Visit note: pool retailer, own-label cleaner

The customer sells to owners of small flat-floored pools who are tired of pushing a vacuum on a pole. They want a cordless robot that drives itself over the floor, picks up the dirt and turns back at the walls without help. It is a cheap product, sold on price, at 50,000 a year.

What they asked for:
- Pools up to 50 m² and 2 m deep, cleaned on one charge. Running time is one hour, rated power 30 W at most.
- The powered unit is tight to IPX8 at 2 m.
- It holds 0.5 kg of wet dirt and keeps back grit down to 0.2 mm. Owners want to see how full it is without opening it, and to empty it without tools.
- Dry mass is 3.5 kg at most, and it is no more than 380 mm across, for their shelf.
- People will pull it out with one hand while it is still full of water. Allow 70 N at the hand. The water should run out within half a minute and leave the dirt inside.
- A child's finger must not reach the pump's moving parts from outside.
- It charges from the adapter they already stock: 12.6 V, 1 A, with a 5.5 x 2.1 mm plug. A full charge may take 5 hours.
- It lives in chlorinated water and strong sun, with sand about.

The maker is a normal small-appliance firm. It has its own plastics shop and assembly line, a toolroom with machining and printing, and regular suppliers for sheet metal, castings, turned parts, rubber, textiles, wire, electronics, motors and batteries.

## Design

**One motor for two jobs**

The robot has to suck and it has to travel. The obvious layout has a pump and two driven wheels. That means three motors, two more shafts through the sealed wall, and something to sense the wall. It also pulls poorly. I expect the robot to weigh about 0.7 kg under water, or 7 N. On slimy tile with a friction of 0.3, that gives 2 N at most, and only if the driven wheels carry all of it.

The pump's own outlet can do as well. At 45 l/min through a throat of about 280 mm², the water leaves at 2.7 m/s and pushes with 0.75 kg/s x 2.7 m/s = 2 N. So I let the pump drive the robot, on four free wheels.

The jet must then reverse at each wall. A servo or a second nozzle with a valve would bring back the sensor and the seal. Instead the nozzle sits in a head that turns freely, and the water turns it. The throat's centre line misses the axis by 3.8 mm, which gives 2 N x 3.8 mm = 8 N mm. The swirl adds up to the pump's own 63 N mm, so about 70 N mm is available.

A leaf-shaped fin decides when the head may turn. Under way, drag lays it back 40 degrees, and a hooked toe at its root bears on one of two posts on the dome. When the robot stops, a float rights the fin, the toe slips off at 11 degrees of lean, and the head turns half a turn to the other post. The hook's inner face is an arc of 10 mm about the hinge, so the post's push neither rights the fin nor lays it down. I estimate 6.5 N mm from the float, against up to 4 of friction at the toe and 11 of drag. These margins are thin, and they are the first thing to try in a pool.

**Layout inside 330 mm**

A round body slides along walls and has no leading corner. I take 330 mm. The sealed unit stands in the middle, the dirt tray rings it, and the wheels sit 133 mm out at front, rear and sides. The front and rear forks can be set in three grooves 12 degrees apart, so that the robot comes back on a different line.

Two inlets in the belly each have a 104 mm scraper, offset 37 mm to opposite sides. Together they sweep 2 x (37 + 52) = 178 mm. Each scraper slides on its posts, 2 mm up and 5 mm down, and leaves 9 to 10 mm free on both sides for dirt. Flaps over the inlets fall shut when the flow stops.

Above the tray lies a flat screen of 180 micron polyester. A bag would clog from its bottom up and has to be turned out by hand. The screen offers about 300 cm², so the water crosses it at only 25 mm/s, and it rinses under a tap. The dome and the sealed unit press on its frame without gaskets. That saves two parts, but it relies on flat mouldings.

**Pump and battery**

The adapter settles on three lithium cells in series, 11.1 V. A brushed 555 motor gives 0.07 N m continuously. The 40 mm impeller takes 0.063 N m at 2,900 rpm, drawing 2.5 A. Torque rises with the fifth power of diameter, so 44 mm would ask 0.063 x 1.1⁵ = 0.10 N m and overload the motor. The impeller is driven directly, without gears.

The shaft leaves through two greased lip seals, 8 x 14 x 4 mm. A magnetic coupling would have no rubbing seal, but it costs more than I can spend here. All leads stay inside the housing, and none crosses to the turning head.

Three cheap cells of 2.5 Ah would give 2.5 Ah / 2.5 A, exactly one hour, with no reserve. Six of them would need 5 Ah / 1 A = 5 hours even before the charge tapers off, which breaks the charging limit. So the pack has three cells of 3.5 Ah, which are the same size and cost more: 3.5 Ah / 2.5 A = 1.4 hours, which leaves a reserve for the board and for wear.

Just after a charge the pack stands at 12.6 V. Even at 2.5 A that would be 31.5 W, and the faster impeller would draw more and could take the motor past its 0.07 N m. So the board switches the motor on and off quickly and holds its average voltage to 11.1 V, at first with 11.1 / 12.6 = 88% on-time.

The sealed unit displaces about 0.9 litre, so the robot would hardly press on the floor. Twelve steel plates of about 61 g add 0.73 kg. They also carry heat: the motor loses 28 - 19 = 9 W, which goes mostly through two gap pads into the plates and out through the housing's floor. Through 33 cm² of 3.4 mm ABS alone that needs 9 x 0.0034 / (0.2 x 0.0033) = 46 K, too much beside the cells, so the walls' share must be worked out.

At 2 m the pressure is 0.02 MPa. On the lid's 3.4 mm roof, taken as a freely supported disc of 57 mm radius, that gives 1.24 x 0.02 x 57² / 3.4² = 7 MPa, which is low for ABS. The lid's O-ring is 2.5 mm cord in a 2 mm groove, squeezed 20%.

**Lifting it full**

The hand pulls 70 N on a ledge in the head, 63.8 mm off the axis. The load runs through the shell's screws into the channel, then through the funnel's flange, which hooks under the neck ring, and on through the ring's four screws, the dome and four latches to the tray.

The worst funnel screw takes 70/4 + 70 x 63.8 / (2 x 25.5) = 105 N. The worst latch takes 70/4 + 70 x 63.8 / (2 x 160) = 31 N, which puts about 16 MPa in its thinnest section.

Two drains of about 340 mm² each open under the water's weight. A raised strainer over each keeps the dirt in.

**Materials and making**

At 50,000 a year, every rigid plastic piece is injection moulded. Tray, head shell and fin are ASA for the sun. The dome is clear polycarbonate, so the owner looks down on the screen and, through its weave, at the dirt. Housing, lid and funnel are ABS. Wheels, latches and screen frame are polypropylene; forks, axles, latch pins, neck ring and scraper bars are acetal, which runs well in water and sinks.

The dome draws without slides. The tray needs side pins only for the latch ears. Mesh is die-cut and moulded into its frames. The ballast and the motor's plate are stamped, the valves, boot and cap are pressed silicone, and the pump shaft is turned and ground stainless. Motor, cells, seals, switch, socket and connectors are bought.

**Assembly and service**

Motor, seals and board go onto the lid. Switch, socket, water probes, ballast and pack go into the housing. Five plugs of five different sizes connect them to the board. The housing's leads have 70 mm of slack, so they go in with the lid held above. The lid is screwed down with eight screws and the unit is leak-tested.

The neck ring, channel and funnel go on the dome, then the sealed unit from below, the impeller from above, and the shell and fin. The tray gets its belly ring, drains, wheels, flaps and scrapers. The screen is laid in, the cover set on, and the latches are fitted and shut.

The owner opens four latches and lifts off the cover with the whole pump. Two pegs let the cover shut only with its posts toward the side wheels.

**Check against the brief**

- 50 m² on one charge: to be tested. At an estimated 16 m/min it sweeps 16 x 60 x 0.178 = 171 m², over three times the floor, but its path is partly chance.
- Turning back at the walls: to be tested. If the fin sticks, its float or toe must change.
- One hour: met on paper. With 0.05 A for the board, the new pack gives 3.5 Ah / 2.55 A = 1.4 hours, and cells worn to 80% would give 2.8 Ah / 2.55 A = 1.1 hours, if the seals add no current.
- 30 W: not shown yet. I estimate 11.1 V x 2.55 A = 28 W, and the board holds the voltage to that just after a charge too. But the motor has only 0.007 N m left for both lip seals. Their friction must be measured, and if it is more, the impeller must shrink. The motor's heat is to be tested. A stall draws 9 A until the board cuts it.
- IPX8 at 2 m: to be tested. The lip seals are the parts that will wear.
- 0.5 kg of dirt: to be tested. The tray holds over a litre.
- 0.2 mm grit: the 180 micron mesh meets it; the ungasketed edges are to be tested.
- Emptying without tools: met, with four latches opened by hand.
- Seeing how full it is: to be tested. The dirt lies under the mesh and shows only through the weave.
- 3.5 kg dry: estimated at 3.1 kg, to be weighed.
- 380 mm across: met, 331 mm over the latches' corners.
- 70 N lift: to be tested. The latches' 16 MPa is about half of polypropylene's yield, but I haven't calculated the funnel's flange, the neck ring's screws, the ledge or the channel, and must before release.
- Draining in half a minute: estimated at 15 s, to be tested with dirt in the tray. Water below the strainers' rims, 11.4 mm above the floor, stays in, so their skirts need mesh windows, and the 2.8 mm kerbs inside them need gaps.
- Child's finger: to be tested. A vane parts the throat into slots 5.5 to 6 mm wide. The test finger for small children is 5.6 mm, so its reach must be checked against the impeller.
- Adapter and 5 hours: the plug and voltage fit. 3.5 hours plus the taper should give 4 to 5, to be tested.
- Chlorine, sun and sand: to be tested. The acetal needs a grade that stands chlorine, the polycarbonate and polypropylene need UV-stabilised ones, and none is chosen yet.
- Cheap product: not costed.

design.py (build123d, millimetres) builds the pieces and their assembly, and ends with product, the parts list, where each made piece names the folder of its shop programs. Its other words: bodies: what moves as one, the first standing still; joins: how the copies of a body hold; joints: a tree, each at 0 in the pose drawn; after: joints that move first; holds_by: the pair that keeps a setting, or hand, or load; lifted: off the floor for this move; stops: copies that meet at the end of a range; rolls: how it runs on the floor; cables: drawn only; order: each copy with the way it comes from, and how far; show: about six seconds of the product at work; along: threaded on before the wire is fixed; flexes: a piece that bends as the hinge; limbs: a latch, tab or flap that bends as part of its piece; yearly: how many are made in a year; spec: the ratings, loads, sizes and flows of such a product; turn: leaves its place by turning; drives: what moves each axis; tools: tool points with their payload. Part 1 of 3:

FILE: design.py
"""Cordless pool cleaning robot, 330 mm, with a jet head that a fin reverses.

Travel is along y."""
from functools import cache
from math import asin, atan2, cos, degrees, hypot, radians, sin, sqrt, tan

from build123d import *


ADD, CUT, COMMON = Mode.ADD, Mode.SUBTRACT, Mode.INTERSECT
DRAFT = 0.7
WALL = 3.4

# Body. Tray, screen and dome share one four-lobed outline, each at its own inset.
BODY_R = 165
SEAM_Z = 58
DECK_Z = SEAM_Z - WALL
BELLY_Z = 6.5
FLOOR_Z = BELLY_Z + WALL
LOBE_R, LOBE_CORNER, SCALLOP_R = 154.5, 24, 26.5
NOTCH_AT, NOTCH_W = 145.5, 37
WHEEL_AT = 133
QUARTERS = (0, 90, 180, 270)
CORNERS = (45, 135, 225, 315)  # latches, screen spokes and the sealed unit's ears

# Tray; profiles in radius and height
BOWL_INSET = 2.5
BELLY_R, CHINE = 131, (153, 36)  # the bowl's cone runs from the belly up to the chine
RAMP_AT, RAMP_R = 86, 69  # bow and stern
RIM = [(162.2, DECK_Z), (162.4, 48), (164.8, 48, 1.5), (BODY_R, SEAM_Z), (161.8, SEAM_Z), (161.5, 60.3), (159.9, 60.3), (159.7, SEAM_Z), (159.7, DECK_Z)]
WELL_R, STEP_R, STEP_Z, STEP_T = 60, 69, 46.5, 3  # the well widens under a step
OPENING_R, BELLY_RING_T, STEP_SCREW_AT, STEP_SCREWS = 55, 2.6, 65.8, (20, 110, 200, 290)  # the belly is open under the switch and the socket
DRAIN_AT, DRAINS, DRAIN_R, DRAIN_Z = 94, (135, 315), 17.5, BELLY_Z + 1.2  # the tray empties through them in about 15 s
DRAIN_SLOTS, DRAIN_SLOT_W, DRAIN_STEM_D, KERB_H = (6.5, 10.5, 14.5), 2, 4.8, 2.8
STRAINER_H, STRAINER_T, STRAINER_WALL, STRAINER_BORE_R = 9, 2.4, 1.6, 16  # holds a mesh over each drain, above the bed of dirt
STRAINER_SCREW_AT, STRAINER_SCREWS = 26, (50, 230)  # about the drain
FLOOR_RIB_W, FLOOR_RIB_H = 1.8, 4
FLOOR_RIBS = [(35, 118), (215, 118), (150, 112), (330, 112)]  # angle, outer radius
TOWER_D, TOWER_Z, TOWER_RING_D, TOWER_FOOT_D, TOWER_STEP = 17.6, 73, 48, 22, 1.5
WELL_TOP = 62.5  # 1 mm short of the screen, whose spokes give to the sealed unit's skirt
LOCATORS, LOCATOR_D, LOCATOR_Z = [(156, 15), (-156, -15)], 4.2, 52  # pegs of the dome in holes of the tray: a quarter turn wrong, the dome stands 6 mm high
STEER = 12  # between the grooves A, B and C
PEG_AT, PEG_L, PEG_T = 18.5, 4.5, 1.8  # the fork's limit peg

# Inlets, flaps and scraper bars, as at the +y end
INLET_X, INLET_Y = 37, 89
DUCT_L, DUCT_W, DUCT_WALL, DUCT_Z = 82, 24, 2.2, 27  # 10 mm stay free on each side of the scraper, for both ways of travel
SLOT_L, SLOT_W = 105, 10  # the duct's ends, for the scraper alone
MOUTH_L, MOUTH_SPAN = 80, 14
FLAP_L, FLAP_W, FLAP_T, FLAP_ROD_D = 84, 20, 1.8, 3.6
FLAP_Y, FLAP_Z = 77.5, DUCT_Z + FLAP_ROD_D / 2
FLAP_TAIL, FLAP_TAIL_W, FLAP_OPEN = 8, 3, 55  # the tail stops the open flap on a rib of the duct
FLAP_TAIL_ANGLE = 180 + degrees(asin((FLAP_ROD_D - FLAP_T) / 2 / FLAP_TAIL)) - FLAP_OPEN
CRADLE_AT, CRADLE_T, CRADLE_Z = 44.5, 4, DUCT_Z + 5
KEEPER_T, KEEPER_SCREW_AT = 2.2, 7.5
SCRAPER_L, POST_AT, POST_T, POST_W, SOCKET_Z = 104, 48.5, 2.2, 4, DUCT_Z + 11
BAR_T, BAR_Z = 2.4, (7, 14)
BLADE_T, BLADE_Z = 1.4, (0, 13.5)
SCRAPER_Y = INLET_Y + BLADE_T / 2
SCRAPER_DROP, SCRAPER_RISE = 5, 2  # it slides on its posts and lies on the floor by its own weight; off the floor it hangs below the wheels
POST_ROOT, POST_BEND = DUCT_Z - DUCT_WALL - SCRAPER_RISE, 2.5  # the posts bend inward as their barbs are pushed through the sockets
BLADE_KEYS, KEY_PITCH, KEY_D = 4, 30, 3

# Latches; the profile lies about the pin
LATCH_W, LATCH_GAP = 26, 0.5
LATCH_PIN = (160.5, 43.5)
LATCH_PIN_D, LATCH_PIN_NECK, EAR_T, EAR_R = 4.4, 3.5, 2.8, 4.3
# The lip stands free in the dome's recess. Under it the hook's barb is a 45 degree ramp that laps the dome's bead by 1.2 mm; some 10 N at the lip pull it over
LATCH = [(2.4, 0), (4.5, 0), (4.5, 20, 1.5), (0.6, 24.8, 0.6), (-0.8, 23.7, 0.6), (1.4, 21, 0.4), (1.4, 20, 0.4), (-8, 19.2, 0.8), (-8, 17.2, 0.4), (-5.4, 16.7), (-4.8, 16.7),
         (-3.2, 18.3), (2.6, 18.3, 0.6), (2.6, 16.4), (1.45, 15.7), (1.45, 14.8), (2.4, 14)]
LATCH_OPEN, LATCH_KNEE, LATCH_LIFT = 215, (3.5, 16.6), 11

# Wheel sets
WHEEL_D, DRUM_D, DRUM_BORE, HUB_D = 40, 31, 26, 13.5
AXLE_Z = WHEEL_D / 2
WHEEL_W, FLANGE_T, TWIN_W = 24, 4, 19
SPOKES, SPOKE_T = 4, 2
AXLE_D, AXLE_NECK, AXLE_BORE, AXLE_HEAD_D = 9, 7.6, 4.8, 13
FORK_GAP, FORK_W, CHEEK_R = 25, 32, 11.5
AXLE_GRIP, PIN_TIP = FORK_W + 0.2, 3
CROWN_D, CROWN_T = 43, 3
STEM_D, STEM_BORE = 12, 8.4
CATCH_AT, CATCH_T, CATCH_W, CATCH_BARB, CATCH_TOP, CATCH_BEND = 5.3, 2.3, 4.2, 0.7, 79.3, 3

# Screen
SCREEN_Z, SCREEN_T, SKIRT_T, FRAME_W = 63.5, 3, 2, 12
SCREEN_FOOT, SCREEN_TOP = SEAM_Z + 0.4, SCREEN_Z + SCREEN_T
SCREEN_RING_R, SCREEN_SPOKE_W, SCREEN_CORNER = 72.5, 8, 4
SCREEN_BEAD = (68.4, 70.6, 2)  # laps the sealed unit's skirt: radii and height
MESH_T, MESH_LAP = 0.3, 3
MESH_Z = SCREEN_Z + (SCREEN_T - MESH_T) / 2  # its edge lies in the middle of the frame, which runs through the weave

# Dome: a cap of a sphere, with four raised panels
DOME_R, DOME_CENTRE, DOME_WALL = 241, -112.5, 4
VALLEY_W, VALLEY_DEPTH, PANEL_R, PANEL_CORNER = 7, 1.6, 81, 18
NECK_Z, NECK_R = 115, 52
FENCE_INSET, FENCE_T = 5, 2
RECESS_W, RECESS_END = 28, 141  # leaves 11 mm for a fingertip behind the latch's lip
RECESS = [(170, 57), (161.8, 57), (161.7, 61.1), (161, 61.8), (157.4, 61.8), (155.5, 59.9), (148.5, 59.9), (148.3, 67.4), (139, 76.7), (139, 100), (170, 100)]
RECESS_BACK = [(170, SEAM_Z), (146.3, SEAM_Z), (146.1, 66.8), (136.2, 76.7), (136.2, 100), (170, 100)]
HANGER_AT, HANGER_D, GUSSET_W = 84, 8.4, 34
STOP_AT, STOP_SIZE, STOP_Z = (89, 1.6), (8, 10), 129.8  # the leaning fin's toe hooks one of two posts, which holds the jet along y
STOP_FOOT_D = 15

# Neck ring and funnel
RING_R, RING_T, RING_BORE_R, RING_Z = 74, 2.5, 30.8, (108.5, 120)
RING_SCREW_AT = 58
# The funnel turns with the head and shuts the volute's floor; its flange runs under the ring all round, and carries the robot when it is lifted
FUNNEL_R, EYE_R, BELL_R, FUNNEL_T, FUNNEL_FLANGE_T = 34, 15.5, 21, 2.2, 3
FUNNEL_SCREW_AT = 25.5

# Head
HEAD_R, HEAD_Z, HEAD_TOP, CROWN_R, HEAD_WALL = 72, 118.5, 153.5, 290, 2.6
# Each side in plan: x, y, share of the slant
FLANK = [(-70, 66, 1), (-57, 47, 1), (-47, 43, 1), (-36, 43, 1), (-18, 49, 0.7), (3, 54, 0.3), (24, 49.5, 0), (44, 38.5, 0), (60, 27.5, 0), (78, 10, 0)]
COVE = [(158, -0.3, -0.5), (150, 0, 0), (142, 0.3, 1.2), (135, 1, 3), (129, 3, 5), (125, 7, 6), (122, 14, 6), (120, 26, 6)]  # height, flare, slant
FLANK_BLEND, CROWN_BLEND, GRIP_BLEND = 3, 2, 1
GRIP_AT, GRIP_W, GRIP_ARC, GRIP_Z, GRIP_WALL = 53, 19.5, 66, 127, 2.2
LEDGE_ARC, LEDGE_Z = 60, 142  # the pocket runs on under its outer rim, a ledge with a bead for the fingers
LEDGE_RIBS, LEDGE_RIB_T, LEDGE_RIB_H = (164, 180, 196), 1.6, 7
ROPE_HOLE_D, ROPE_HOLE_ANGLE, ROPE_HOLE_Z = 4.5, 210, 140.5
PANEL_W, PANEL_TOP = 30, 136
RIB = [(-14, 0), (-6, 2), (-2, 2), (0, 0)]  # across the crown: x, height
SCOOP = (10, 34, 19)  # finger scoop each side of the crown: x, y, half length
NOZZLE_W, NOZZLE_WALL = 42, 2.6
NOZZLE = [(30, 149.5), (44, 150.1), (56, 151.2), (68, 153), (78.5, 123), (69, HEAD_Z + 1), (30, HEAD_Z + 1)]
NOZZLE_BORE = [(30, 146.9), (44, 147.5), (56, 148.6), (65.8, 149.9), (66.4, 108), (30, 108)]
MOUTH_W, MOUTH_Z, MOUTH_X = 35, (125, 149.4), 66.2
HEAD_SCREWS, HEAD_SCREW_Z = (180 - GRIP_ARC / 2, 180 + GRIP_ARC / 2), 133.5  # in the ends of the grip's pocket
NOZZLE_SCREW, NOZZLE_TAB, NOZZLE_TAB_T = (-11.5, 129), 10.5, 2.8  # y and z of a third screw, through a tab in the mouth's corner
TONGUE_T, TONGUE_Z = 1.6, 145.3  # under the crown; laps the volute's wall

# Channel: collar, floor and volute
COLLAR_R, COLLAR_T, COLLAR_Z = 30.5, 2.2, RING_Z[0] - 0.3
CHANNEL_Z, CHANNEL_T, VOLUTE_T = RING_Z[1] + 0.1, 3, 2
VOLUTE = [(30, 29.8), (75, 31), (120, 33), (165, 35), (210, 36.5), (255, 38), (300, 39.5)]  # angle, radius
THROAT, THROAT_X, THROAT_L = (-2.6, 10.2), 65.4, 17  # the jet pushes with 1.9 N; its offset and swirl turn the head anticlockwise with up to 70 N mm
GUARD_T, GUARD_Z = 1.8, 145  # a vane parts the throat into two slots, too narrow for a child's finger

# Fin; outline in y and height above its hinge, upright
FIN_X, FIN_Z, FIN_LEAN = -6.5, 127.5, 40  # the hinge lies just under the posts' tops, so that they push level on the toe
FIN = [(80, 0), (79.5, 28), (78, 46), (74.5, 62), (67, 79), (57, 93), (45, 105), (33, 114), (20, 120), (7, 121), (-6, 116), (-16, 107), (-22, 93),
       (-21, 77), (-13, 66), (-2, 60), (9, 57), (21, 55), (33, 52), (44, 46), (54, 36), (62, 24), (68, 11), (71.5, 0)]
FIN_T, FIN_RIM_W, FIN_RIM = 2.2, 1.8, (-2, 4.2)
FIN_HUB_D, FIN_HUB_Y, FIN_PLAY = 10, (71, 80.5), 0.25
# The toe is a hook that stands out beside the hub. Its inner face is an arc about the pin, so the post's push neither rights nor lays the fin;
# its tip runs out straight. It lets go at 11 degrees of lean, and passes 2 mm over the post when the fin stands.
TOE_R, TOE_T, TOE_END, TOE_WEB_T = 10, 2.6, 96, 3
TOE_ANGLES = (24, 42, 92)  # above +x: tip, start of the arc, top
DOG_L, DOG_ARC = 4, 100  # dogs on hub and boss limit the swing
FLOAT_AT, FLOAT_D, FLOAT_WALL, FLOAT_SEAM, FLOAT_TOP = (8, 88), 49, 1.5, 6.5, 13  # hollow, on the fin's lower face
# With a washer ISO 7089 M10 the float rights the leaning fin with 6.5 N mm: more than the toe's friction (up to 4), less than the drag under way (11)
FLOAT_WEIGHT = (10.5, 20, 2)
FIN_ROOT_L, FIN_ROOT_T = 60, 3.2  # the web thickens toward the hub on the lower face
HINGE_D, HINGE_SEAT_D, HINGE_Y, HINGE_HEAD = 5, 4.92, (48, 82.8), (8, 1.8)
CLIP_D, CLIP_T, CLIP_OUTER_D, CLIP_AT = 4, 0.7, 9, FIN_HUB_Y[1] + 0.3 - HINGE_Y[0]  # E-clip DIN 6799

# Sealed unit
CAN_R, CAN_Z, FLANGE_Z, LID_Z, LID_TOP = 57, 16, 69.2, 72.2, 98
CAN_FLOOR, LID_ROOF = CAN_Z + WALL, LID_TOP - WALL
LID_R, LID_SCREW_AT, LID_SCREWS = 68, 63.2, 8
CORD, GLAND_H, GLAND_W = 2.5, 2, 3.2  # O-ring 114 x 2.5
EAR_W, EAR_H, LID_RIB_T = 14, 9, 1.5

# Pump. The motor's face has the 555 frame's 13 mm pilot and two M3 holes 25 mm apart
MOTOR_D, MOTOR_L, MOTOR_Z, MOTOR_PILOT, MOTOR_HOLES, MOTOR_SHAFT = 38.5, 57, 85, 13, 25, 3.175
TERMINAL_AT = 15
PLATE_L, PLATE_W, PLATE_T, PLATE_HOLES, PLATE_HOLE_D = 68, 28, 1.52, 56, 3.4
SHAFT_D, SHAFT_Z, SHAFT_L, SHAFT_FLAT, FLAT_L = 8, 90, 42.5, 2.8, 9
SHAFT_BORE, SHAFT_GRIP, SHAFT_THREAD = 3.2, 11, 9  # bonded on the motor's shaft with retaining compound; M3 for the impeller
SHAFT_END_D, SHAFT_END_L, SHAFT_CONE_L, SHAFT_CHAMFER = 7, 10, 2, 0.3  # the flatted end passes clear inside the seals' lips, which a 14 degree cone then spreads
SHAFT_TOP = SHAFT_Z + SHAFT_L
SEAL_D, SEAL_W, SEAL_Z, SEAL_PRESS = 14, 4, 95, 0.2
IMPELLER_R, IMPELLER_T, IMPELLER_HUB_D = 20, 2.5, 12
VANES, VANE_T, VANE = 6, 1.8, [(10, 0), (14, -33), (IMPELLER_R - 1.2, -63)]  # radius, angle: curved backward
VANE_Z = CHANNEL_Z + CHANNEL_T + 1.2

# Supply and controls. Cells are of the 18650 size, and the socket takes a 5.5 x 2.1 plug
CELL_D, CELLS, PACK_X, PACK_H, PACK_LEAD_Z, CRADLE_H, PAD_T = 19, 3, 33, 69.5, 53, 28, 8
SWITCH_AT, SWITCH_D, SWITCH_HEAD = (-36, -10), 12, (15, 2)
JACK_AT, JACK_D, JACK_FLANGE_D, CAP_D, CAP_Z, CAP_FOLD, TETHER_AT = (-36, 10), 8, 14, 14.6, 10, 13, (-19, 3)
GASKET_T = 0.8  # 1 mm rubber, squeezed
PROBE_AT, PROBES, PROBE_D, LUG_REACH = 16, (45, 135), 4, 7.5
JACK_GLAND, PROBE_GLAND = (1.5, 11.8, 1.15), (1, 6.6, 0.75)  # O-ring's cord, gland's diameter and depth; flange and heads seat on the housing round them
BALLAST_R, BALLAST_T, BALLAST_PLATES, BALLAST_POST_H, BALLAST_HOLE_D = 51.5, 4.76, 6, 14, 8.4
BALLAST_RIBS, BALLAST_RIB_T, BALLAST_PLAY, BULKHEAD_X = (48, 72, 96, 120, 144), 2.2, 0.15, -23  # ribs, bulkhead and cradle box the plates in; the posts only take the screws
BALLAST_EDGE, BALLAST_STEP = 21.5, (19, 32)
HEAT_PAD = (20, 3, 18)
BALLAST_POSTS = [(-26, 32), (6, 38)]
BALLAST_TOP = CAN_FLOOR + BALLAST_PLATES * BALLAST_T
BOARD_R, BOARD_BORE_R, BOARD_END, BOARD_T, BOARD_Z = 50, 22, 19, 1.6, 78
BOARD_SCREW_AT, BOARD_SCREWS = 44, (90, 180, 270)
VH, XH = (3.96, 8.5, 9.4, 16.5), (2.5, 5.8, 7, 9.8)  # JST series: pitch, width, height of the header and with its plug
# Each plug is of another size, and has its two leads on the outer poles: name, series, poles, place
SOCKETS = {"J1": ("Power", VH, 2, (11, -31)), "J3": ("Switch", VH, 3, (-27, -23)), "J4": ("Motor", VH, 4, (-10.5, -31)),
           "J2": ("Signal", XH, 2, (-41, -13)), "J5": ("Probe", XH, 3, (1, 28))}

# Thread-forming screws: diameter, pilot, clearance hole, boss
SMALL, MEDIUM, LARGE = (2.2, 1.75, 2.5, 5.4), (2.9, 2.3, 3.2, 7), (3.5, 2.8, 3.9, 8)
MEDIUM_SEAT_D, SCREW_SINK = 6.2, 0.7  # keeps the ring screws' heads clear where the head turns over them
WAVE_T = 0.5  # wave washers DIN 137 lock the M3 screws of motor and impeller


def lean(length, draft=DRAFT):
    """How far a drafted wall moves in over its length."""
    return abs(length) * tan(radians(draft))


def polar(r, angle):
    return r * cos(radians(angle)), r * sin(radians(angle))


def around(angles, r=0):
    return [Rot(0, 0, a) * Pos(r, 0) for a in angles]


def outline(points, plane=Plane.XY):
    """A closed sketch through points; a third number rounds that corner."""
    with BuildSketch(plane) as sketch:
        Polygon(*[p[:2] for p in points], align=None)
        for u, v, radius in (p for p in points if len(p) == 3):
            fillet(sketch.vertices().sort_by_distance((u, v, 0))[0], radius)
    return sketch.sketch


def turned(profile, mode=ADD):
    """Feature: a profile of (radius, z) revolved about z."""
    revolve(outline(profile, Plane.XZ), Axis.Z, mode=mode)


def peg(d, z0, z1, mode=ADD, draft=DRAFT, at=Plane.XY):
    """Feature: a round boss or cored hole, d across at z0, that narrows toward z1."""
    base = Plane(at.origin + at.z_dir * z0, x_dir=at.x_dir, z_dir=at.z_dir * (z1 - z0))
    add(Solid.make_cone(d / 2, d / 2 - lean(z1 - z0, draft), abs(z1 - z0), base) if draft else Solid.make_cylinder(d / 2, abs(z1 - z0), base), mode=mode)


def pilot(size, z0, z1):
    """Feature: a cored blind hole for a thread-forming screw, which enters at z0."""
    peg(size[1] + lean(z1 - z0, 0.6), z0, z1, CUT, draft=0.6)


def drafted(shape, z0, z1, mode=ADD, inset=0, draft=DRAFT, at=Plane.XY):
    """Feature: the outline shape(inset) at z0, extruded to z1 with draft."""
    base, along = at.offset(z0), at.z_dir * (z1 - z0)
    prism = Solid.extrude(base * shape(inset).face(), along)
    sides = [face for face in prism.faces() if abs(face.normal_at().dot(at.z_dir)) < 0.5]
    add(prism.draft(sides, Plane(base.origin, z_dir=along), draft) if draft else prism, mode=mode)


def lofted(shape, z0, z1, mode=ADD, inset=0, draft=DRAFT, at=Plane.XY):
    """Feature: as drafted(), for a free-form outline."""
    ends = [at.offset(z) * shape(d).face().outer_wire() for z, d in ((z0, inset), (z1, inset + lean(z1 - z0, draft)))]
    add(Solid.make_loft(ends, ruled=True), mode=mode)


def oblong(length, width, x=0, y=0, corner=0):
    """A rectangle as an outline for drafted()."""
    def shape(inset):
        with BuildSketch() as sketch:
            with Locations((x, y)):
                if corner:
                    RectangleRounded(length - 2 * inset, width - 2 * inset, corner - inset)
                else:
                    Rectangle(length - 2 * inset, width - 2 * inset)
        return sketch.sketch
    return shape


@cache
def lobed(inset):
    """The four-lobed outline, with scallops at the wheels and notches at the latches."""
    with BuildSketch() as sketch:
        Circle(LOBE_R - inset)
        with PolarLocations(WHEEL_AT, 4):
            Circle(SCALLOP_R + inset, mode=CUT)
        fillet([v for v in sketch.vertices() if hypot(v.X, v.Y) > WHEEL_AT], LOBE_CORNER - inset)
        with Locations(*around(CORNERS, NOTCH_AT - inset)):
            Rectangle(BODY_R, NOTCH_W + 2 * inset, align=(Align.MIN, Align.CENTER), mode=CUT)
    return sketch.sketch


def ball(radius, centre):
    """A sphere on the z axis, its poles at the sides and its seam underneath."""
    return Solid.make_sphere(radius, Plane((0, 0, centre), x_dir=(0, 0, -1), z_dir=(0, 1, 0)))


# ---- Tray

@cache
def bowl(wall, top):
    """The tray's bowl, outside (wall 0) or inside."""
    slope = (CHINE[0] - BELLY_R) / (CHINE[1] - BELLY_Z)
    foot = BELLY_R - wall * hypot(1, slope) + wall * slope
    with BuildPart() as body:
        drafted(lobed, top, 0, inset=BOWL_INSET + wall)
        turned([(0, BELLY_Z + wall), (foot, BELLY_Z + wall), (foot + slope * (top + 1 - BELLY_Z - wall), top + 1), (0, top + 1)], COMMON)
        with BuildSketch(Plane.YZ):
            with Locations((0, BELLY_Z + RAMP_R)):
                SlotCenterToCenter(2 * RAMP_AT, 2 * (RAMP_R - wall))
        extrude(amount=BODY_R, both=True, mode=COMMON)
    return body.part


@cache
def inlet_box():
    """The duct over an inlet, with the flap's cradles and the scraper's sockets."""
    with BuildPart() as box:
        drafted(oblong(DUCT_L + 2 * DUCT_WALL + 0.4, DUCT_W + 2 * DUCT_WALL + 0.4, y=INLET_Y), FLOOR_Z - 1, DUCT_Z)
        drafted(oblong(SLOT_L + 2 * DUCT_WALL + 0.4, SLOT_W + 2 * DUCT_WALL + 0.4, y=SCRAPER_Y), FLOOR_Z - 1, DUCT_Z)
        drafted(oblong(FLAP_TAIL_W, FLAP_TAIL, y=FLAP_Y - FLAP_TAIL / 2 - 2), FLOOR_Z - 1, DUCT_Z)
        for side in (1, -1):
            drafted(oblong(8, 9, side * (POST_AT - 0.4), SCRAPER_Y), DUCT_Z - 1, SOCKET_Z)
            drafted(oblong(CRADLE_T, 12.4, side * CRADLE_AT, FLAP_Y), FLOOR_Z - 1, CRADLE_Z)
            drafted(oblong(CRADLE_T, 2.4, side * (CRADLE_AT + 3.4), FLAP_Y), FLOOR_Z - 1, FLAP_Z - FLAP_ROD_D)
            with Locations((side * (CRADLE_AT + KEEPER_SCREW_AT), FLAP_Y)):
                peg(MEDIUM[3], FLOOR_Z - 1, CRADLE_Z)
                pilot(MEDIUM, CRADLE_Z, FLOOR_Z + 5)
            with BuildSketch(Plane.YZ.offset(side * CRADLE_AT)):
                with Locations((FLAP_Y, FLAP_Z + 2)):
                    SlotCenterToCenter(4, FLAP_ROD_D + 0.4, rotation=90)
            extrude(amount=CRADLE_T / 2 + 0.5, both=True, mode=CUT)
    return box.part


@cache
def inlet_way():
    """The inlet's passage, and the holes for the scraper's posts."""
    with BuildPart() as way:
        drafted(oblong(DUCT_L, DUCT_W, y=INLET_Y), BELLY_Z - 1, DUCT_Z - DUCT_WALL)
        drafted(oblong(SLOT_L, SLOT_W, y=SCRAPER_Y), BELLY_Z - 1, DUCT_Z - DUCT_WALL)
        drafted(oblong(MOUTH_L, MOUTH_SPAN, y=INLET_Y), DUCT_Z - DUCT_WALL - 1, DUCT_Z + 0.1)
        for side in (1, -1):
            drafted(oblong(POST_T + 1.5, POST_W + 0.8, side * (POST_AT - 0.4), SCRAPER_Y), DUCT_Z - DUCT_WALL - 1, SOCKET_Z + 0.1)
    return way.part


@cache
def drain_way():
    """A grille of arcs over a sunk seat for the valve."""
    with BuildPart() as way:
        with BuildSketch(Plane.XY.offset(DRAIN_Z)):
            for r in reversed(DRAIN_SLOTS):
                Circle(r + DRAIN_SLOT_W / 2)
                Circle(r - DRAIN_SLOT_W / 2, mode=CUT)
            with PolarLocations(0, 2, angular_range=180):
                Rectangle(2 * DRAIN_R, FLOOR_RIB_W + 0.6, mode=CUT)
            Circle(DRAIN_STEM_D / 2 - 0.1)
        extrude(amount=FLOOR_Z - DRAIN_Z)
        peg(2 * DRAIN_R + 2, BELLY_Z, DRAIN_Z, draft=10)
    return way.part


@cache
def drain_kerb():
    """Centres a strainer and stiffens the grille's spokes; the strainer's screw bosses stand beside it."""
    with BuildPart() as kerb:
        with BuildSketch(Plane.XY.offset(FLOOR_Z)):
            Circle(DRAIN_R + FLOOR_RIB_W / 2)
            Circle(DRAIN_R - FLOOR_RIB_W / 2, mode=CUT)
            with PolarLocations(0, 2, angular_range=180):
                Rectangle(2 * DRAIN_R, FLOOR_RIB_W)
            Circle(DRAIN_STEM_D - 0.6, mode=CUT)
        extrude(amount=KERB_H)
        with Locations(*around(STRAINER_SCREWS, STRAINER_SCREW_AT)):
            peg(MEDIUM[3], FLOOR_Z - 1, FLOOR_Z + STRAINER_H)
            pilot(MEDIUM, FLOOR_Z + STRAINER_H, FLOOR_Z)
    return kerb.part


LATCH_PIN_PLANE = Plane((LATCH_PIN[0], 0, LATCH_PIN[1]), z_dir=(0, 1, 0))


def make_tray():
    gap = LATCH_W + 2 * LATCH_GAP
    with BuildPart() as tray:
        add(bowl(0, DECK_Z + 1))
        peg(2 * RIM[-1][0] + 1, DECK_Z, SEAM_Z, draft=0)
        turned(RIM)
        drafted(lobed, SEAM_Z - 1, SCREEN_Z, inset=BOWL_INSET)
        add(bowl(WALL, SCREEN_Z + 1), mode=CUT)
        # the well for the sealed unit, and the floor's ribs
        turned([(0, FLOOR_Z - 1), (STEP_R + STEP_T + 0.5, FLOOR_Z - 1), (STEP_R + STEP_T - 0.2, STEP_Z), (WELL_R + 3.2, STEP_Z), (WELL_R + 2.9, WELL_TOP), (0, WELL_TOP)])
        turned([(0, 0), (STEP_R + 0.7, 0), (STEP_R, STEP_Z - STEP_T), (WELL_R + 1.1, STEP_Z - STEP_T), (WELL_R + 0.8, WELL_TOP), (0, WELL_TOP)], CUT)
        with Locations(*around(STEP_SCREWS, STEP_SCREW_AT)):
            peg(SMALL[2], STEP_Z, STEP_Z - STEP_T, CUT, draft=0)
        with Locations(*around(DRAINS, DRAIN_AT)):
            add(drain_way(), mode=CUT)
            add(drain_kerb())
        for angle, end in FLOOR_RIBS:
            with Locations(Rot(0, 0, angle)):
                drafted(oblong(end - STEP_R - 2, FLOOR_RIB_W, (end + STEP_R + 2) / 2), FLOOR_Z - 1, FLOOR_Z + FLOOR_RIB_H)
        # inlets
        for place in INLETS:
            add(place * inlet_box())
            add(place * inlet_way(), mode=CUT)
        # wheel towers; the end wheels' have three grooves for the fork's peg
        for place, grooves in zip(TOWERS, ((0,), (0,), (-STEER, 0, STEER), (-STEER, 0, STEER))):
            with Locations(place):
                peg(TOWER_D, SEAM_Z - 1, TOWER_Z)
                peg(TOWER_FOOT_D, SEAM_Z, SEAM_Z + TOWER_STEP, draft=10)
                add(Solid.revolve(outline([(TOWER_RING_D / 2 - 1.6, SEAM_Z), (TOWER_RING_D / 2, SEAM_Z), (TOWER_RING_D / 2 - 0.2, SEAM_Z + TOWER_STEP),
                                           (TOWER_RING_D / 2 - 1.4, SEAM_Z + TOWER_STEP)], Plane.XZ).face(), 360, Axis.Z))
                peg(STEM_D + 0.5, DECK_Z, TOWER_Z, CUT)
                with Locations(*around([a - 90 for a in grooves], PEG_AT)):
                    drafted(oblong(PEG_L + 0.5, PEG_T + 0.3), DECK_Z, SEAM_Z, CUT)
        with Locations(*LOCATORS):
            peg(LOCATOR_D + 0.9, DECK_Z, SEAM_Z, CUT)
        # latch ears
        r, z = LATCH_PIN
        with Locations(*around(CORNERS)):
            drafted(oblong(10, RECESS_W + 6, BODY_R - 2), SEAM_Z, SEAM_Z + 4, CUT, draft=-DRAFT)
            drafted(oblong(20, gap, r - EAR_R - 1 + 10), DECK_Z, z, CUT, draft=0)
            drafted(oblong(10, gap, RECESS[1][0] + 5), DECK_Z, SEAM_Z, CUT)
            for side in (1, -1):
                with BuildPart(mode=Mode.PRIVATE) as ear:
                    drafted(oblong(2 * EAR_R, EAR_T + 0.4, r, side * (gap + EAR_T) / 2), SEAM_Z, z - EAR_R, draft=0.6)
                    with BuildSketch(Plane.XZ):
                        with Locations((r, DECK_Z)):
                            SlotCenterToCenter(2 * (DECK_Z - z), 2 * EAR_R + 0.4, rotation=90)
                    extrude(amount=gap, both=True, mode=COMMON)
                add(ear.part)
            peg(LATCH_PIN_D + 0.2, 0, gap, CUT, draft=0, at=LATCH_PIN_PLANE)
            peg(LATCH_PIN_NECK + 0.2, 0, -gap, CUT, draft=0, at=LATCH_PIN_PLANE)
    return tray.part


def make_belly_ring():
    # Closes the well down to the belly's opening; its posts are screwed to the step
    with BuildPart() as ring:
        turned([(OPENING_R, BELLY_Z, 1), (STEP_R + 0.3, BELLY_Z), (STEP_R + 0.2, BELLY_Z + BELLY_RING_T), (OPENING_R, BELLY_Z + BELLY_RING_T)])
        with Locations(*around(STEP_SCREWS, STEP_SCREW_AT)):
            peg(SMALL[3] + 0.4, BELLY_Z + BELLY_RING_T, STEP_Z - STEP_T, draft=0.6)
            pilot(SMALL, STEP_Z - STEP_T, STEP_Z - STEP_T - 8)
    return ring.part


def make_drain_valve():
    # An umbrella under a grille, its seat at z = 0: suction holds it shut, and the water's weight opens it when the robot is lifted out
    stem, floor = DRAIN_STEM_D / 2, FLOOR_Z - DRAIN_Z
    with BuildPart() as valve:
        turned([(0, -1.1), (DRAIN_R, -0.8), (DRAIN_R, 0.15), (DRAIN_R - 1.5, 0.15), (DRAIN_R - 2, 0), (stem, 0), (stem, floor), (stem + 0.7, floor),
                (stem + 0.7, floor + 0.6), (1.5, floor + 3), (1.2, floor + STRAINER_H - 1), (0, floor + STRAINER_H - 1)])
    return valve.part


STRAINER_MESH_Z = STRAINER_H + (STRAINER_T - MESH_T) / 2


def make_strainer():
    # Moulded over its mesh. It slips over a drain's kerb, and its skirt is screwed down on the tray's floor, at z = 0
    bore, top = DRAIN_R + FLOOR_RIB_W / 2 + 0.4, STRAINER_H + STRAINER_T
    with BuildPart() as strainer:
        turned([(bore, 0), (bore + STRAINER_WALL - 0.2, 0), (bore + STRAINER_WALL, STRAINER_H), (bore + STRAINER_WALL - 0.1, top, 0.8), (STRAINER_BORE_R, top),
                (STRAINER_BORE_R, STRAINER_H), (bore - 0.1, STRAINER_H)])
        with BuildSketch(Plane.XY.offset(STRAINER_H)):
            SlotCenterToCenter(2 * STRAINER_SCREW_AT, MEDIUM[3] + 1, rotation=STRAINER_SCREWS[0])
            Circle(bore + 0.7, mode=CUT)
            with Locations(*around(STRAINER_SCREWS, STRAINER_SCREW_AT)):
                Circle(MEDIUM[2] / 2, mode=CUT)
        extrude(amount=STRAINER_T)
        add(Pos(0, 0, STRAINER_MESH_Z) * make_strainer_mesh(), mode=CUT)
    return strainer.part


def make_strainer_mesh():
    with BuildPart() as mesh:
        with BuildSketch():
            Circle(STRAINER_BORE_R + MESH_LAP)
        extrude(amount=MESH_T)
    return mesh.part


def make_latch():
    """About its pin: x outward, y up, z along the rim."""
    with BuildPart() as latch:
        with BuildSketch():
            add(outline(LATCH))
            Circle(EAR_R)
        extrude(amount=LATCH_W / 2)
        draft(latch.faces().filter_by(Plane.XY, reverse=True), Plane.XY, 0.6)
        peg(LATCH_PIN_D + 0.48, LATCH_W / 2, 0, CUT, draft=0.6)
        mirror(about=Plane.XY)
    return latch.part


def snap_pin(d, neck, shank, grip, head_d, head_h, slit_w, slit_l, bore=0):
    """A pin along z with a domed head under z = 0. Its split tip is necked down, so that the barbs pass what turns on the shank."""
    r, barb = neck / 2, d / 2 - 0.03
    with BuildPart() as pin:
        turned([(0, -head_h), (head_d * 0.3, 0.15 - head_h, head_d * 0.2), (head_d / 2, -head_h * 0.4), (head_d / 2, -0.1), (d / 2, 0), (d / 2, shank - 0.6), (r, shank),
                (r, grip), (barb, grip + 0.03), (barb, grip + 0.6), (r - 0.2, grip + PIN_TIP - 0.2), (0, grip + PIN_TIP)])
        with BuildSketch(Plane.XY.offset(grip)):
            Circle(d)
            SlotOverall(d, neck + 0.02, mode=CUT)  # pressed together, the barbs are no wider than the neck
        extrude(amount=PIN_TIP, mode=CUT)
        if bore:
            peg(bore, grip + PIN_TIP, 0.5, CUT, draft=0.6)
        for side in (1, -1):
            drafted(oblong(slit_w, 2 * slit_l, y=grip + PIN_TIP, corner=slit_w * 0.45), 0, side * d, CUT, draft=-1, at=Plane.XZ)
    return pin.part


def make_latch_pin():
    grip = LATCH_W + 2 * (LATCH_GAP + EAR_T) + 0.6
    return snap_pin(LATCH_PIN_D, LATCH_PIN_NECK, grip - EAR_T - 0.6, grip, 6.5, 1.4, 1.4, 10)


def make_flap():
    """About its hinge, which lies along x."""
    under = -FLAP_ROD_D / 2
    with BuildPart() as flap:
        peg(FLAP_ROD_D, -CRADLE_AT - CRADLE_T / 2, CRADLE_AT + CRADLE_T / 2, draft=0, at=Plane.YZ)
        drafted(oblong(FLAP_L, FLAP_W, y=FLAP_W / 2), under, under + FLAP_T + 1.2, draft=0)
        for side in (1, -1):
            drafted(oblong(FLAP_L / 2 - 2.4, FLAP_W - 3.6, side * (FLAP_L / 4 - 0.4), FLAP_W / 2 + 0.2, 1), under + FLAP_T + 1.2, under + FLAP_T, CUT, draft=2)
        with BuildSketch(Plane.YZ):
            SlotCenterPoint(polar(FLAP_TAIL / 2, FLAP_TAIL_ANGLE), (0, 0), FLAP_T)
        extrude(amount=FLAP_TAIL_W / 2, both=True)
    return flap.part


def make_keeper():
    # Holds a flap's pivot in its cradle; its tongue keeps it from turning
    with BuildPart() as keeper:
        with BuildSketch():
            Circle(MEDIUM[3] / 2)
            Rectangle(FLAP_ROD_D, KEEPER_SCREW_AT + CRADLE_T / 2, align=(Align.CENTER, Align.MIN))
            Circle(MEDIUM[2] / 2, mode=CUT)
        extrude(amount=KEEPER_T)
        drafted(oblong(FLAP_ROD_D, CRADLE_T, y=KEEPER_SCREW_AT), 0, FLAP_Z + FLAP_ROD_D / 2 + 0.3 - CRADLE_Z, draft=0)
    return keeper.part


def blade_keys():
    return [(KEY_PITCH * (k - (BLADE_KEYS - 1) / 2), (BAR_Z[0] + BLADE_Z[1]) / 2) for k in range(BLADE_KEYS)]


def make_scraper():
    """The scraper's bar, lying in x and y as it is moulded, with two barbed posts."""
    inner, outer, barb = POST_AT - POST_T / 2, POST_AT + POST_T / 2, SOCKET_Z + SCRAPER_DROP
    post = [(inner - 2.5, BAR_Z[1] - 0.5), (outer, BAR_Z[1] - 0.5), (outer, barb), (outer + 0.8, barb), (outer + 0.8, barb + 1),
            (outer - 0.6, barb + 4), (inner, barb + 4), (inner, POST_ROOT), (inner - 2.5, POST_ROOT)]
    with BuildPart() as bar:
        extrude(outline(post), POST_W / 2, both=True)
        mirror(about=Plane.YZ)
        with BuildSketch():
            with Locations((0, sum(BAR_Z) / 2)):
                RectangleRounded(SCRAPER_L - 1, BAR_Z[1] - BAR_Z[0], 1)
            with Locations(*blade_keys()):
                Circle(KEY_D / 2, mode=CUT)
        extrude(amount=BAR_T / 2, both=True)
    return bar.part


def make_blade():
    """Moulded onto the bar, and keyed through its holes."""
    with BuildPart() as blade:
        drafted(oblong(SCRAPER_L, BLADE_Z[1] - BLADE_Z[0], y=sum(BLADE_Z) / 2, corner=0.8), BAR_T / 2, BAR_T / 2 + BLADE_T, draft=0)
        with Locations(*blade_keys()):
            peg(KEY_D, BAR_T / 2, -BAR_T / 2, draft=0)
            peg(KEY_D + 1.6, -BAR_T / 2, -BAR_T / 2 - 1, draft=10)
    return blade.part


# ---- Wheel sets

AXLE_PLANE = Plane((0, 0, AXLE_Z), z_dir=(1, 0, 0))
catch_window = oblong(3.6, CATCH_W + 1.6, CATCH_AT + 1.7)


def make_fork():
    """Its stem on z, its axle along x."""
    root = DECK_Z - CROWN_T
    foot, slope = AXLE_Z - CHEEK_R, lean(root - AXLE_Z + CHEEK_R, 0.6)
    with BuildPart() as fork:
        with BuildSketch(Plane.YZ):
            with BuildLine():
                a, b = polar(CHEEK_R, -2), polar(CHEEK_R, 182)
                Polyline((a[0], AXLE_Z + a[1]), (CHEEK_R + 1.1, root), (-CHEEK_R - 1.1, root), (b[0], AXLE_Z + b[1]))
                ThreePointArc((b[0], AXLE_Z + b[1]), (0, foot), (a[0], AXLE_Z + a[1]))
            make_face()
        extrude(amount=FORK_W, both=True)
        cheek = [(FORK_GAP / 2 - slope / 2, root), (FORK_W / 2 + slope / 2, root), (FORK_W / 2 - slope / 2, foot), (FORK_GAP / 2 + slope / 2, foot)]
        extrude(outline(cheek, Plane.XZ), CROWN_D, both=True, mode=COMMON)
        drafted(oblong(3.6, 1.8, FORK_W / 2), root, AXLE_Z + AXLE_HEAD_D / 2 + 3, draft=0.6)
        mirror(about=Plane.YZ)
        peg(AXLE_D + 0.2, 0, -FORK_W, CUT, draft=0, at=AXLE_PLANE)
        peg(AXLE_NECK + 0.2, 0, FORK_W, CUT, draft=0, at=AXLE_PLANE)
        peg(CROWN_D, root, DECK_Z, draft=2)
        peg(STEM_D, DECK_Z, TOWER_Z)
        peg(STEM_BORE, TOWER_Z, DECK_Z, CUT)
        drafted(oblong(PEG_T, PEG_L, y=-PEG_AT), DECK_Z, SEAM_Z + 0.5, draft=1.5)
        # the catch: a finger in a gap of the stem, with a barb over the tower and a window under it
        drafted(oblong(STEM_D, CATCH_W + 3.4, STEM_D / 2), TOWER_Z, DECK_Z, CUT)
        drafted(oblong(STEM_D, CATCH_W + 0.4, CATCH_AT - CATCH_T + STEM_D / 2 - 0.2), DECK_Z, CATCH_TOP, draft=0.6)
        barb, corner = STEM_D / 2 + CATCH_BARB, CATCH_W / 2 + 0.4
        spare = [(barb + 0.3, DECK_Z), (barb + 0.1, TOWER_Z + 1), (CATCH_AT + 0.2, TOWER_Z + 4), (CATCH_AT, CATCH_TOP), (2 * STEM_D, CATCH_TOP), (2 * STEM_D, DECK_Z)]
        extrude(outline(spare, Plane.XZ), corner, both=True, mode=CUT)
        for side in (1, -1):
            extrude(outline([(barb + 0.2, side * 0.6), (barb + 0.2, side * corner), (barb - 0.6, side * corner)], Plane.XY.offset(TOWER_Z)), 4, dir=(0, 0, 1), mode=CUT)
        drafted(catch_window, root, TOWER_Z + 0.1, CUT, draft=0.6)
    return fork.part


def spoke_window(inset):
    """One of the openings between a wheel's hub, spokes and drum."""
    with BuildSketch() as sketch:
        Circle(DRUM_BORE / 2 - inset)
        Circle(HUB_D / 2 + inset, mode=CUT)
        with Locations((SPOKE_T / 2 + inset, SPOKE_T / 2 + inset)):
            Rectangle(WHEEL_D, WHEEL_D, align=(Align.MIN, Align.MIN), mode=COMMON)
    return sketch.sketch


def wheel_core(top, bottom):
    """Features that both wheels share: hub, bore and spokes."""
    with PolarLocations(0, SPOKES):
        drafted(spoke_window, top, bottom, CUT, draft=0.6)
    if top < WHEEL_W / 2:
        peg(HUB_D - 0.2, top, WHEEL_W / 2, draft=0)
        peg(HUB_D - 0.2, bottom, -WHEEL_W / 2, draft=0)
    peg(AXLE_D + 0.8, WHEEL_W / 2, -WHEEL_W / 2, CUT, draft=0.55)


def make_side_wheel():
    """One narrow tread on a long drum."""
    half, r, drum = WHEEL_W / 2, WHEEL_D / 2, DRUM_D / 2
    with BuildPart() as wheel:
        turned([(0, half), (r, half, 1.2), (r, half - FLANGE_T, 1.2), (drum, half - FLANGE_T, 1), (drum - lean(WHEEL_W), -half), (0, -half)])
        wheel_core(half, -half)
    return wheel.part


def make_end_wheel():
    """Two treads on a short drum."""
    half, r, drum = TWIN_W / 2, WHEEL_D / 2, DRUM_D / 2
    with BuildPart() as wheel:
        turned([(0, half), (r, half, 1.2), (r, half - FLANGE_T + 0.4, 1.2), (drum, half - FLANGE_T, 1), (drum, FLANGE_T - half, 1),
                (r, FLANGE_T - half - 0.4, 1.2), (r, -half, 1.2), (0, -half)])
        wheel_core(half, -half)
    return wheel.part


def make_axle():
    return snap_pin(AXLE_D, AXLE_NECK, (FORK_W + FORK_GAP) / 2 - 0.1, AXLE_GRIP, AXLE_HEAD_D, 2.6, 2.4, 17, bore=AXLE_BORE)


# ---- Screen

@cache
def screen_window(lap):
    """One of the four openings, grown by lap."""
    with BuildSketch() as sketch:
        add(lobed(FRAME_W - lap))
        Circle(SCREEN_RING_R - lap, mode=CUT)
        with Locations(((SCREEN_SPOKE_W / 2 - lap) * sqrt(2), 0)):
            Polygon((0, 0), (BODY_R, -BODY_R), (BODY_R, BODY_R), align=None, mode=COMMON)
        fillet([v for v in sketch.vertices() if abs(v.X - abs(v.Y) - (SCREEN_SPOKE_W / 2 - lap) * sqrt(2)) < 0.01], SCREEN_CORNER + lap)
    return sketch.sketch


def make_screen():
    foot, (bead_in, bead_out, bead_h) = SCREEN_FOOT, SCREEN_BEAD
    with BuildPart() as frame:
        drafted(lobed, foot, SCREEN_TOP)
        drafted(lobed, foot, SCREEN_Z, CUT, inset=SKIRT_T)
        peg(2 * WELL_R, SCREEN_Z, SCREEN_TOP, CUT, draft=0)
        turned([(WELL_R + 3.3, SCREEN_Z), (WELL_R + 5.1, SCREEN_Z), (WELL_R + 4.9, foot + 0.5), (WELL_R + 3.7, foot + 0.5), (WELL_R + 3.4, foot + 1.3)])
        turned([(bead_in, SCREEN_TOP), (bead_out, SCREEN_TOP), (bead_out - 0.2, SCREEN_TOP + bead_h, 0.5), (bead_in + 0.8, SCREEN_TOP + bead_h), (bead_in + 0.05, SCREEN_TOP + bead_h / 2)])
        for place in around(QUARTERS):
            extrude(place * Pos(0, 0, SCREEN_Z) * screen_window(0), SCREEN_T, dir=(0, 0, 1), mode=CUT)
            extrude(place * Pos(0, 0, MESH_Z) * screen_window(MESH_LAP), MESH_T, dir=(0, 0, 1), mode=CUT)
    return frame.part


def make_mesh():
    with BuildPart() as mesh:
        extrude(screen_window(MESH_LAP), MESH_T, dir=(0, 0, 1))
    return mesh.part


# ---- Dome

@cache
def dome_ball(depth):
    """All that lies deeper than this under the panels' face."""
    return ball(DOME_R - depth, DOME_CENTRE)


def panel(inset):
    """One of the four raised panels, in plan."""
    with BuildSketch() as sketch:
        with Locations((VALLEY_W / 2 + inset, VALLEY_W / 2 + inset)):
            Rectangle(2 * BODY_R, 2 * BODY_R, align=(Align.MIN, Align.MIN))
        Circle(BODY_R + 10, mode=COMMON)
        Circle(PANEL_R + inset, mode=CUT)
        fillet([v for v in sketch.vertices() if hypot(v.X, v.Y) < BODY_R], PANEL_CORNER - inset)
    return sketch.sketch


def arch(inset):
    """A latch's recess, in plan."""
    with BuildSketch() as sketch:
        with Locations((BODY_R + 10, 0)):
            SlotOverall(2 * (BODY_R + 10 - RECESS_END - inset), RECESS_W - 2 * inset)
    return sketch.sketch


@cache
def dome_body(wall):
    """The dome, outside (wall 0) or inside: valleys run between the panels and round the neck."""
    with BuildPart() as body:
        with PolarLocations(0, 4):
            drafted(panel, SEAM_Z - 5, NECK_Z + 5, inset=wall * 0.7 - 0.5, draft=1)
        add(dome_ball(wall), mode=COMMON)
        add(dome_ball(wall + VALLEY_DEPTH))
        r, foot = BODY_R - wall * 0.95, SEAM_Z - wall
        turned([(0, foot), (r, foot), (r - lean(NECK_Z - foot, 1.5), NECK_Z - wall), (0, NECK_Z - wall)], COMMON)
    return body.part


def recess(profile, wall):
    with BuildPart() as body:
        drafted(arch, 100, SEAM_Z - 2, inset=-wall - 0.5)
        extrude(outline(profile, Plane.XZ), RECESS_W, both=True, mode=COMMON)
    return body.part


def make_dome():
    with BuildPart() as inner:
        # the fence that bears on the screen; the suction that crosses the mesh lifts the frame against it
        drafted(lobed, NECK_Z, SCREEN_TOP, inset=FENCE_INSET - 0.5, draft=0.6)
        drafted(lobed, SCREEN_TOP - 0.1, NECK_Z + 1, CUT, inset=FENCE_INSET + FENCE_T, draft=0.6)
        # hangers for the sealed unit, and bosses for the neck ring
        with Locations(*around(CORNERS, HANGER_AT)):
            peg(HANGER_D, NECK_Z, LID_TOP)
            gusset = [(-GUSSET_W / 2, NECK_Z), (GUSSET_W / 2, NECK_Z), (HANGER_D / 2 + 2, LID_TOP + 1), (-HANGER_D / 2 - 2, LID_TOP + 1)]
            with BuildPart(mode=Mode.PRIVATE) as web:
                drafted(oblong(2.2, 2 * GUSSET_W), NECK_Z, LID_TOP)
                extrude(outline(gusset, Plane.YZ), 3, both=True, mode=COMMON)
            add(web.part)
        with Locations(*around(QUARTERS, RING_SCREW_AT)):
            peg(MEDIUM[3], NECK_Z, NECK_Z - 10)
        with Locations(*LOCATORS):
            peg(LOCATOR_D + 0.4, SCREEN_TOP + 5, LOCATOR_Z + 1.5)
            peg(LOCATOR_D - 0.1, LOCATOR_Z + 1.5, LOCATOR_Z, draft=25)
        add(dome_ball(DOME_WALL / 2 + VALLEY_DEPTH / 2), mode=COMMON)
        drafted(oblong(2 * BODY_R, 2 * BODY_R), NECK_Z - 1, NECK_Z + 5, CUT, draft=0)
    with BuildPart() as backing:
        with Locations(*around(CORNERS)):
            add(recess(RECESS_BACK, 2.4))
        add(dome_ball(DOME_WALL / 2), mode=COMMON)
        peg(2 * BODY_R - 2, SEAM_Z, NECK_Z, COMMON, draft=0)
    with BuildPart() as dome:
        add(dome_body(0))
        add(dome_body(DOME_WALL), mode=CUT)
        peg(2 * RIM[4][0] + 0.6, SEAM_Z, RIM[5][1] + 0.3, CUT, draft=5)
        add(inner.part)
        add(backing.part)
        with Locations(*around(CORNERS)):
            add(recess(RECESS, 0), mode=CUT)
        peg(2 * NECK_R, NECK_Z, NECK_Z - 5, CUT, draft=2)
        with Locations(*around(CORNERS, HANGER_AT)):
            pilot(LARGE, LID_TOP, LID_TOP + 10.5)
        with Locations(*around(QUARTERS, RING_SCREW_AT)):
            pilot(MEDIUM, NECK_Z, NECK_Z - 8.2)
        # the two posts that the fin's toe stops against
        with Locations(*around((0, 180))):
            with Locations(STOP_AT):
                peg(STOP_FOOT_D, NECK_Z - 12, NECK_Z, draft=2)
                drafted(oblong(*STOP_SIZE, corner=2), NECK_Z, STOP_Z, draft=1)
                peg(STOP_FOOT_D - 6, NECK_Z - 12, NECK_Z - 3, CUT)
                drafted(oblong(STOP_SIZE[0] - 4.4, STOP_SIZE[1] - 4.4, corner=1), NECK_Z - 3, STOP_Z - 2.5, CUT)
    return dome.part

def make_neck_ring():
    """The head's plain bearing."""
    top, (foot, face) = NECK_Z + RING_T, RING_Z
    with BuildPart() as ring:
        turned([(RING_BORE_R, foot), (RING_BORE_R + 2.4, foot), (RING_BORE_R + 2.5, NECK_Z), (NECK_R - 2.3, NECK_Z), (NECK_R - 2.2, NECK_Z - 2.5),
                (NECK_R - 0.7, NECK_Z - 2.5), (NECK_R - 0.25, NECK_Z), (RING_R, NECK_Z), (RING_R - 0.2, HEAD_Z - 0.5, 1), (HEAD_R - 2, HEAD_Z - 0.5),
                (HEAD_R - 2.5, top), (RING_BORE_R + 3.1, top), (RING_BORE_R + 3, face), (RING_BORE_R + 0.9, face), (RING_BORE_R + 0.12, face - 1.2)])
        with Locations(*around(QUARTERS, RING_SCREW_AT)):
            peg(MEDIUM[2], top, NECK_Z, CUT, draft=0)
            peg(MEDIUM_SEAT_D, top, top - SCREW_SINK, CUT, draft=0)
    return ring.part


# ---- Head

@cache
def flanks(wall):
    """What is scooped from both sides of the head's drum: a fish's outline that flares to the base."""
    sections = []
    for k, (z, flare, slant) in enumerate(COVE):
        (z0, f0, _), (z1, f1, _) = COVE[max(k - 1, 0)], COVE[min(k + 1, len(COVE) - 1)]
        tilt = atan2(f1 - f0, z0 - z1)
        points = []
        for i, (x, y, share) in enumerate(FLANK):
            (x0, y0, _), (x1, y1, _) = FLANK[max(i - 1, 0)], FLANK[min(i + 1, len(FLANK) - 1)]
            points.append(Vector(x, y + flare + share * slant - wall * cos(tilt) * hypot(1, (y1 - y0) / (x1 - x0)), z - wall * sin(tilt)))
        a, b = points[0], points[-1]
        corners = [b, Vector(b.X, 2 * HEAD_R, b.Z), Vector(a.X, 2 * HEAD_R, a.Z), a]
        sections.append(Wire([Edge.make_spline(points, parameters=[p.X - a.X for p in points]), *(Edge.make_line(p, q) for p, q in zip(corners, corners[1:]))]))
    side = Solid.make_loft(sections)
    return side, side.mirror(Plane.XZ)


@cache
def head_ball(depth):
    return ball(CROWN_R - depth, HEAD_TOP - CROWN_R)


def head_body(wall):
    with BuildPart() as body:
        peg(2 * (HEAD_R - wall), HEAD_Z - wall, HEAD_TOP + 1, draft=1)
        add(head_ball(wall * 1.15), mode=COMMON)
        add(flanks(wall), mode=CUT)
        if not wall:
            fillet([edge for edge in body.edges().filter_by(GeomType.BSPLINE) if (edge @ 0.5).Z < PANEL_TOP], FLANK_BLEND)
            fillet(body.faces().filter_by(GeomType.SPHERE)[0].edges(), CROWN_BLEND)
    return body.part


def grip(inset):
    with BuildSketch() as sketch:
        with BuildLine(mode=Mode.PRIVATE) as middle:
            CenterArc((0, 0), GRIP_AT, 180 - GRIP_ARC / 2, GRIP_ARC)
        SlotArc(middle.wire(), GRIP_W - 2 * inset)
    return sketch.sketch


def nozzle(profile, width):
    with BuildPart() as body:
        drafted(oblong(3 * HEAD_R, width + 0.6), COLLAR_Z, HEAD_TOP + 1)
        with BuildSketch(Plane.XZ):
            with BuildLine():
                Spline(*profile[:4])
                Polyline(*profile[3:], profile[0])
            make_face()
        extrude(amount=width, both=True, mode=COMMON)
    return body.part


mouth = oblong(MOUTH_W, MOUTH_Z[1] - MOUTH_Z[0], y=sum(MOUTH_Z) / 2, corner=1.5)
ROPE_PLANE = Plane((0, 0, ROPE_HOLE_Z), z_dir=(*polar(1, ROPE_HOLE_ANGLE), 0))
HINGE_PLANE = Plane((FIN_X, 0, FIN_Z), x_dir=(1, 0, 0), z_dir=(0, 1, 0))
NOZZLE_SCREW_PLANE = Plane((0, *NOZZLE_SCREW), z_dir=(1, 0, 0))


def pocket():
    """The grip's pocket, as far as it is open upward."""
    with BuildPart() as room:
        drafted(grip, HEAD_TOP, GRIP_Z, inset=-0.1, draft=1)
    return room.part


def behind_ledge(inside, arc, top):
    """The room beyond that radius, over the middle of the grip's arc."""
    section = outline([(inside - 0.6, HEAD_Z), (HEAD_R - HEAD_WALL - 1, HEAD_Z), (HEAD_R - HEAD_WALL - 1, top), (inside, top)], Plane.XZ)
    return Solid.revolve(section.face(), arc, Axis.Z).rotate(Axis.Z, 180 - arc / 2)


def dog(centre, arc, y0, y1, plane):
    """Feature: a sector of the hinge's ring; its angle counts from +x downward."""
    with BuildSketch(plane.offset(y0)) as sector:
        Circle(FIN_HUB_D / 2)
        Polygon((0, 0), *(polar(FIN_HUB_D, centre + arc * k / 4) for k in (-2, -1, 0, 1, 2)), align=None, mode=COMMON)
    extrude(sector.sketch, y1 - y0, dir=(0, 1, 0))


def head_moulding():
    boss_end = FIN_HUB_Y[0] - DOG_L - 0.3
    with BuildPart() as rib:
        with BuildSketch(Plane.XY.offset(HEAD_TOP - CROWN_R)):
            Polygon(*[(x, CROWN_R + h - 0.4) for x, h in RIB], (RIB[-1][0], CROWN_R - 2), (RIB[0][0], CROWN_R - 2), align=None)
        revolve(axis=Axis((0, 0, HEAD_TOP - CROWN_R), (1, 0, 0)), revolution_arc=180)
        add(flanks(0.6), mode=CUT)
        peg(2 * HEAD_R, HEAD_TOP - 12, HEAD_TOP + 5, COMMON, draft=0)
    with BuildPart() as tongue:
        lofted(volute, HEAD_TOP - 4, TONGUE_Z, inset=-0.2, draft=2)
        lofted(volute, TONGUE_Z, HEAD_TOP - 4, CUT, inset=TONGUE_T - 0.2, draft=2)
        drafted(oblong(2 * THROAT_L + 12, 2 * HEAD_R, THROAT_X), TONGUE_Z, HEAD_TOP, CUT, draft=2)
    rim = GRIP_AT + GRIP_W / 2
    brace = [(rim + 1, HEAD_TOP), (rim + 1, LEDGE_Z + 0.5), (HEAD_R - 2, LEDGE_Z - LEDGE_RIB_H), (HEAD_R - 2, HEAD_TOP)]
    with BuildPart() as inner:
        drafted(grip, HEAD_TOP, GRIP_Z - GRIP_WALL, inset=-GRIP_WALL - 0.1, draft=1)
        add(behind_ledge(rim - 1.5, LEDGE_ARC, LEDGE_Z), mode=CUT)
        for angle in LEDGE_RIBS:
            with BuildPart(mode=Mode.PRIVATE) as gusset:
                drafted(oblong(2 * HEAD_R, LEDGE_RIB_T + 0.3, HEAD_R), HEAD_TOP, GRIP_Z, draft=0.6)
                extrude(outline(brace, Plane.XZ), LEDGE_RIB_T, both=True, mode=COMMON)
            add(Rot(0, 0, angle) * gusset.part)
        drafted(oblong(FIN_HUB_D + 1, 4.4, FIN_X, HINGE_Y[0] + 1.93), HEAD_TOP, FIN_Z - HINGE_HEAD[0] / 2 - 1, draft=0.6)
        add(flanks(HEAD_WALL / 2)[0], mode=CUT)
        add(tongue.part)
        add(head_ball(HEAD_WALL / 2), mode=COMMON)
    with BuildPart() as head:
        add(head_body(0))
        add(rib.part)
        add(nozzle(NOZZLE, NOZZLE_W))
        with BuildPart(mode=Mode.PRIVATE) as pad:
            peg(2 * HEAD_R + 0.9, HEAD_Z, PANEL_TOP, draft=1)
            drafted(oblong(20, PANEL_W, -HEAD_R), HEAD_Z, PANEL_TOP, COMMON)
        add(pad.part)
        peg(FIN_HUB_D + 0.8, HINGE_Y[0] + 2, boss_end, draft=1, at=HINGE_PLANE)
        dog(90 + FIN_LEAN / 2, 360 - DOG_ARC - FIN_LEAN, boss_end, boss_end + DOG_L, HINGE_PLANE)
        drafted(oblong(FIN_HUB_D - 4, 4, y=FIN_Z - HEAD_Z - 3), HINGE_Y[0] + 2, boss_end + DOG_L, draft=1, at=HINGE_PLANE)
        add(head_body(HEAD_WALL), mode=CUT)
        add(nozzle(NOZZLE_BORE, NOZZLE_W - 2 * NOZZLE_WALL), mode=CUT)
        drafted(mouth, NOZZLE[4][0], THROAT_X - 1, CUT, draft=1, at=Plane.YZ)
        add(inner.part)
        add(pocket(), mode=CUT)
        crown = Vector(0, 0, HEAD_TOP - CROWN_R)
        fillet([edge for edge in head.edges(Select.LAST) if abs((edge @ 0.5 - crown).length - CROWN_R) < 0.01], GRIP_BLEND)
        # sockets in the pocket's floor sit on the channel's two bosses; a tab in the mouth takes the third screw
        with Locations(*around(HEAD_SCREWS, GRIP_AT)):
            peg(MEDIUM[3] + 2 * GRIP_WALL + 0.4, GRIP_Z, HEAD_SCREW_Z, draft=2)
            peg(MEDIUM[3] + 0.6, GRIP_Z - GRIP_WALL, HEAD_SCREW_Z - GRIP_WALL, CUT, draft=2)
            peg(MEDIUM[2], HEAD_SCREW_Z, GRIP_Z, CUT, draft=0)
        drafted(oblong(NOZZLE_TAB, NOZZLE_TAB, (NOZZLE_TAB - MOUTH_W) / 2, NOZZLE_SCREW[1] - 1), MOUTH_X, MOUTH_X + NOZZLE_TAB_T, draft=1, at=Plane.YZ)
        peg(MEDIUM[2], MOUTH_X, MOUTH_X + NOZZLE_TAB_T, CUT, draft=0, at=NOZZLE_SCREW_PLANE)
        x, y, length = SCOOP
        for side in (1, -1):
            with Locations(Pos(x, side * y, HEAD_TOP - y * y / (2 * CROWN_R) + 1.2) * Rot(-side * degrees(y / CROWN_R), 0, 0)):
                add(scale(Solid.make_sphere(1).rotate(Axis.X, 90), (7, length, 2.6), mode=Mode.PRIVATE), mode=CUT)
        peg(HINGE_SEAT_D, HINGE_Y[0] - 1, FIN_HUB_Y[0], CUT, draft=0, at=HINGE_PLANE)
    return head.part
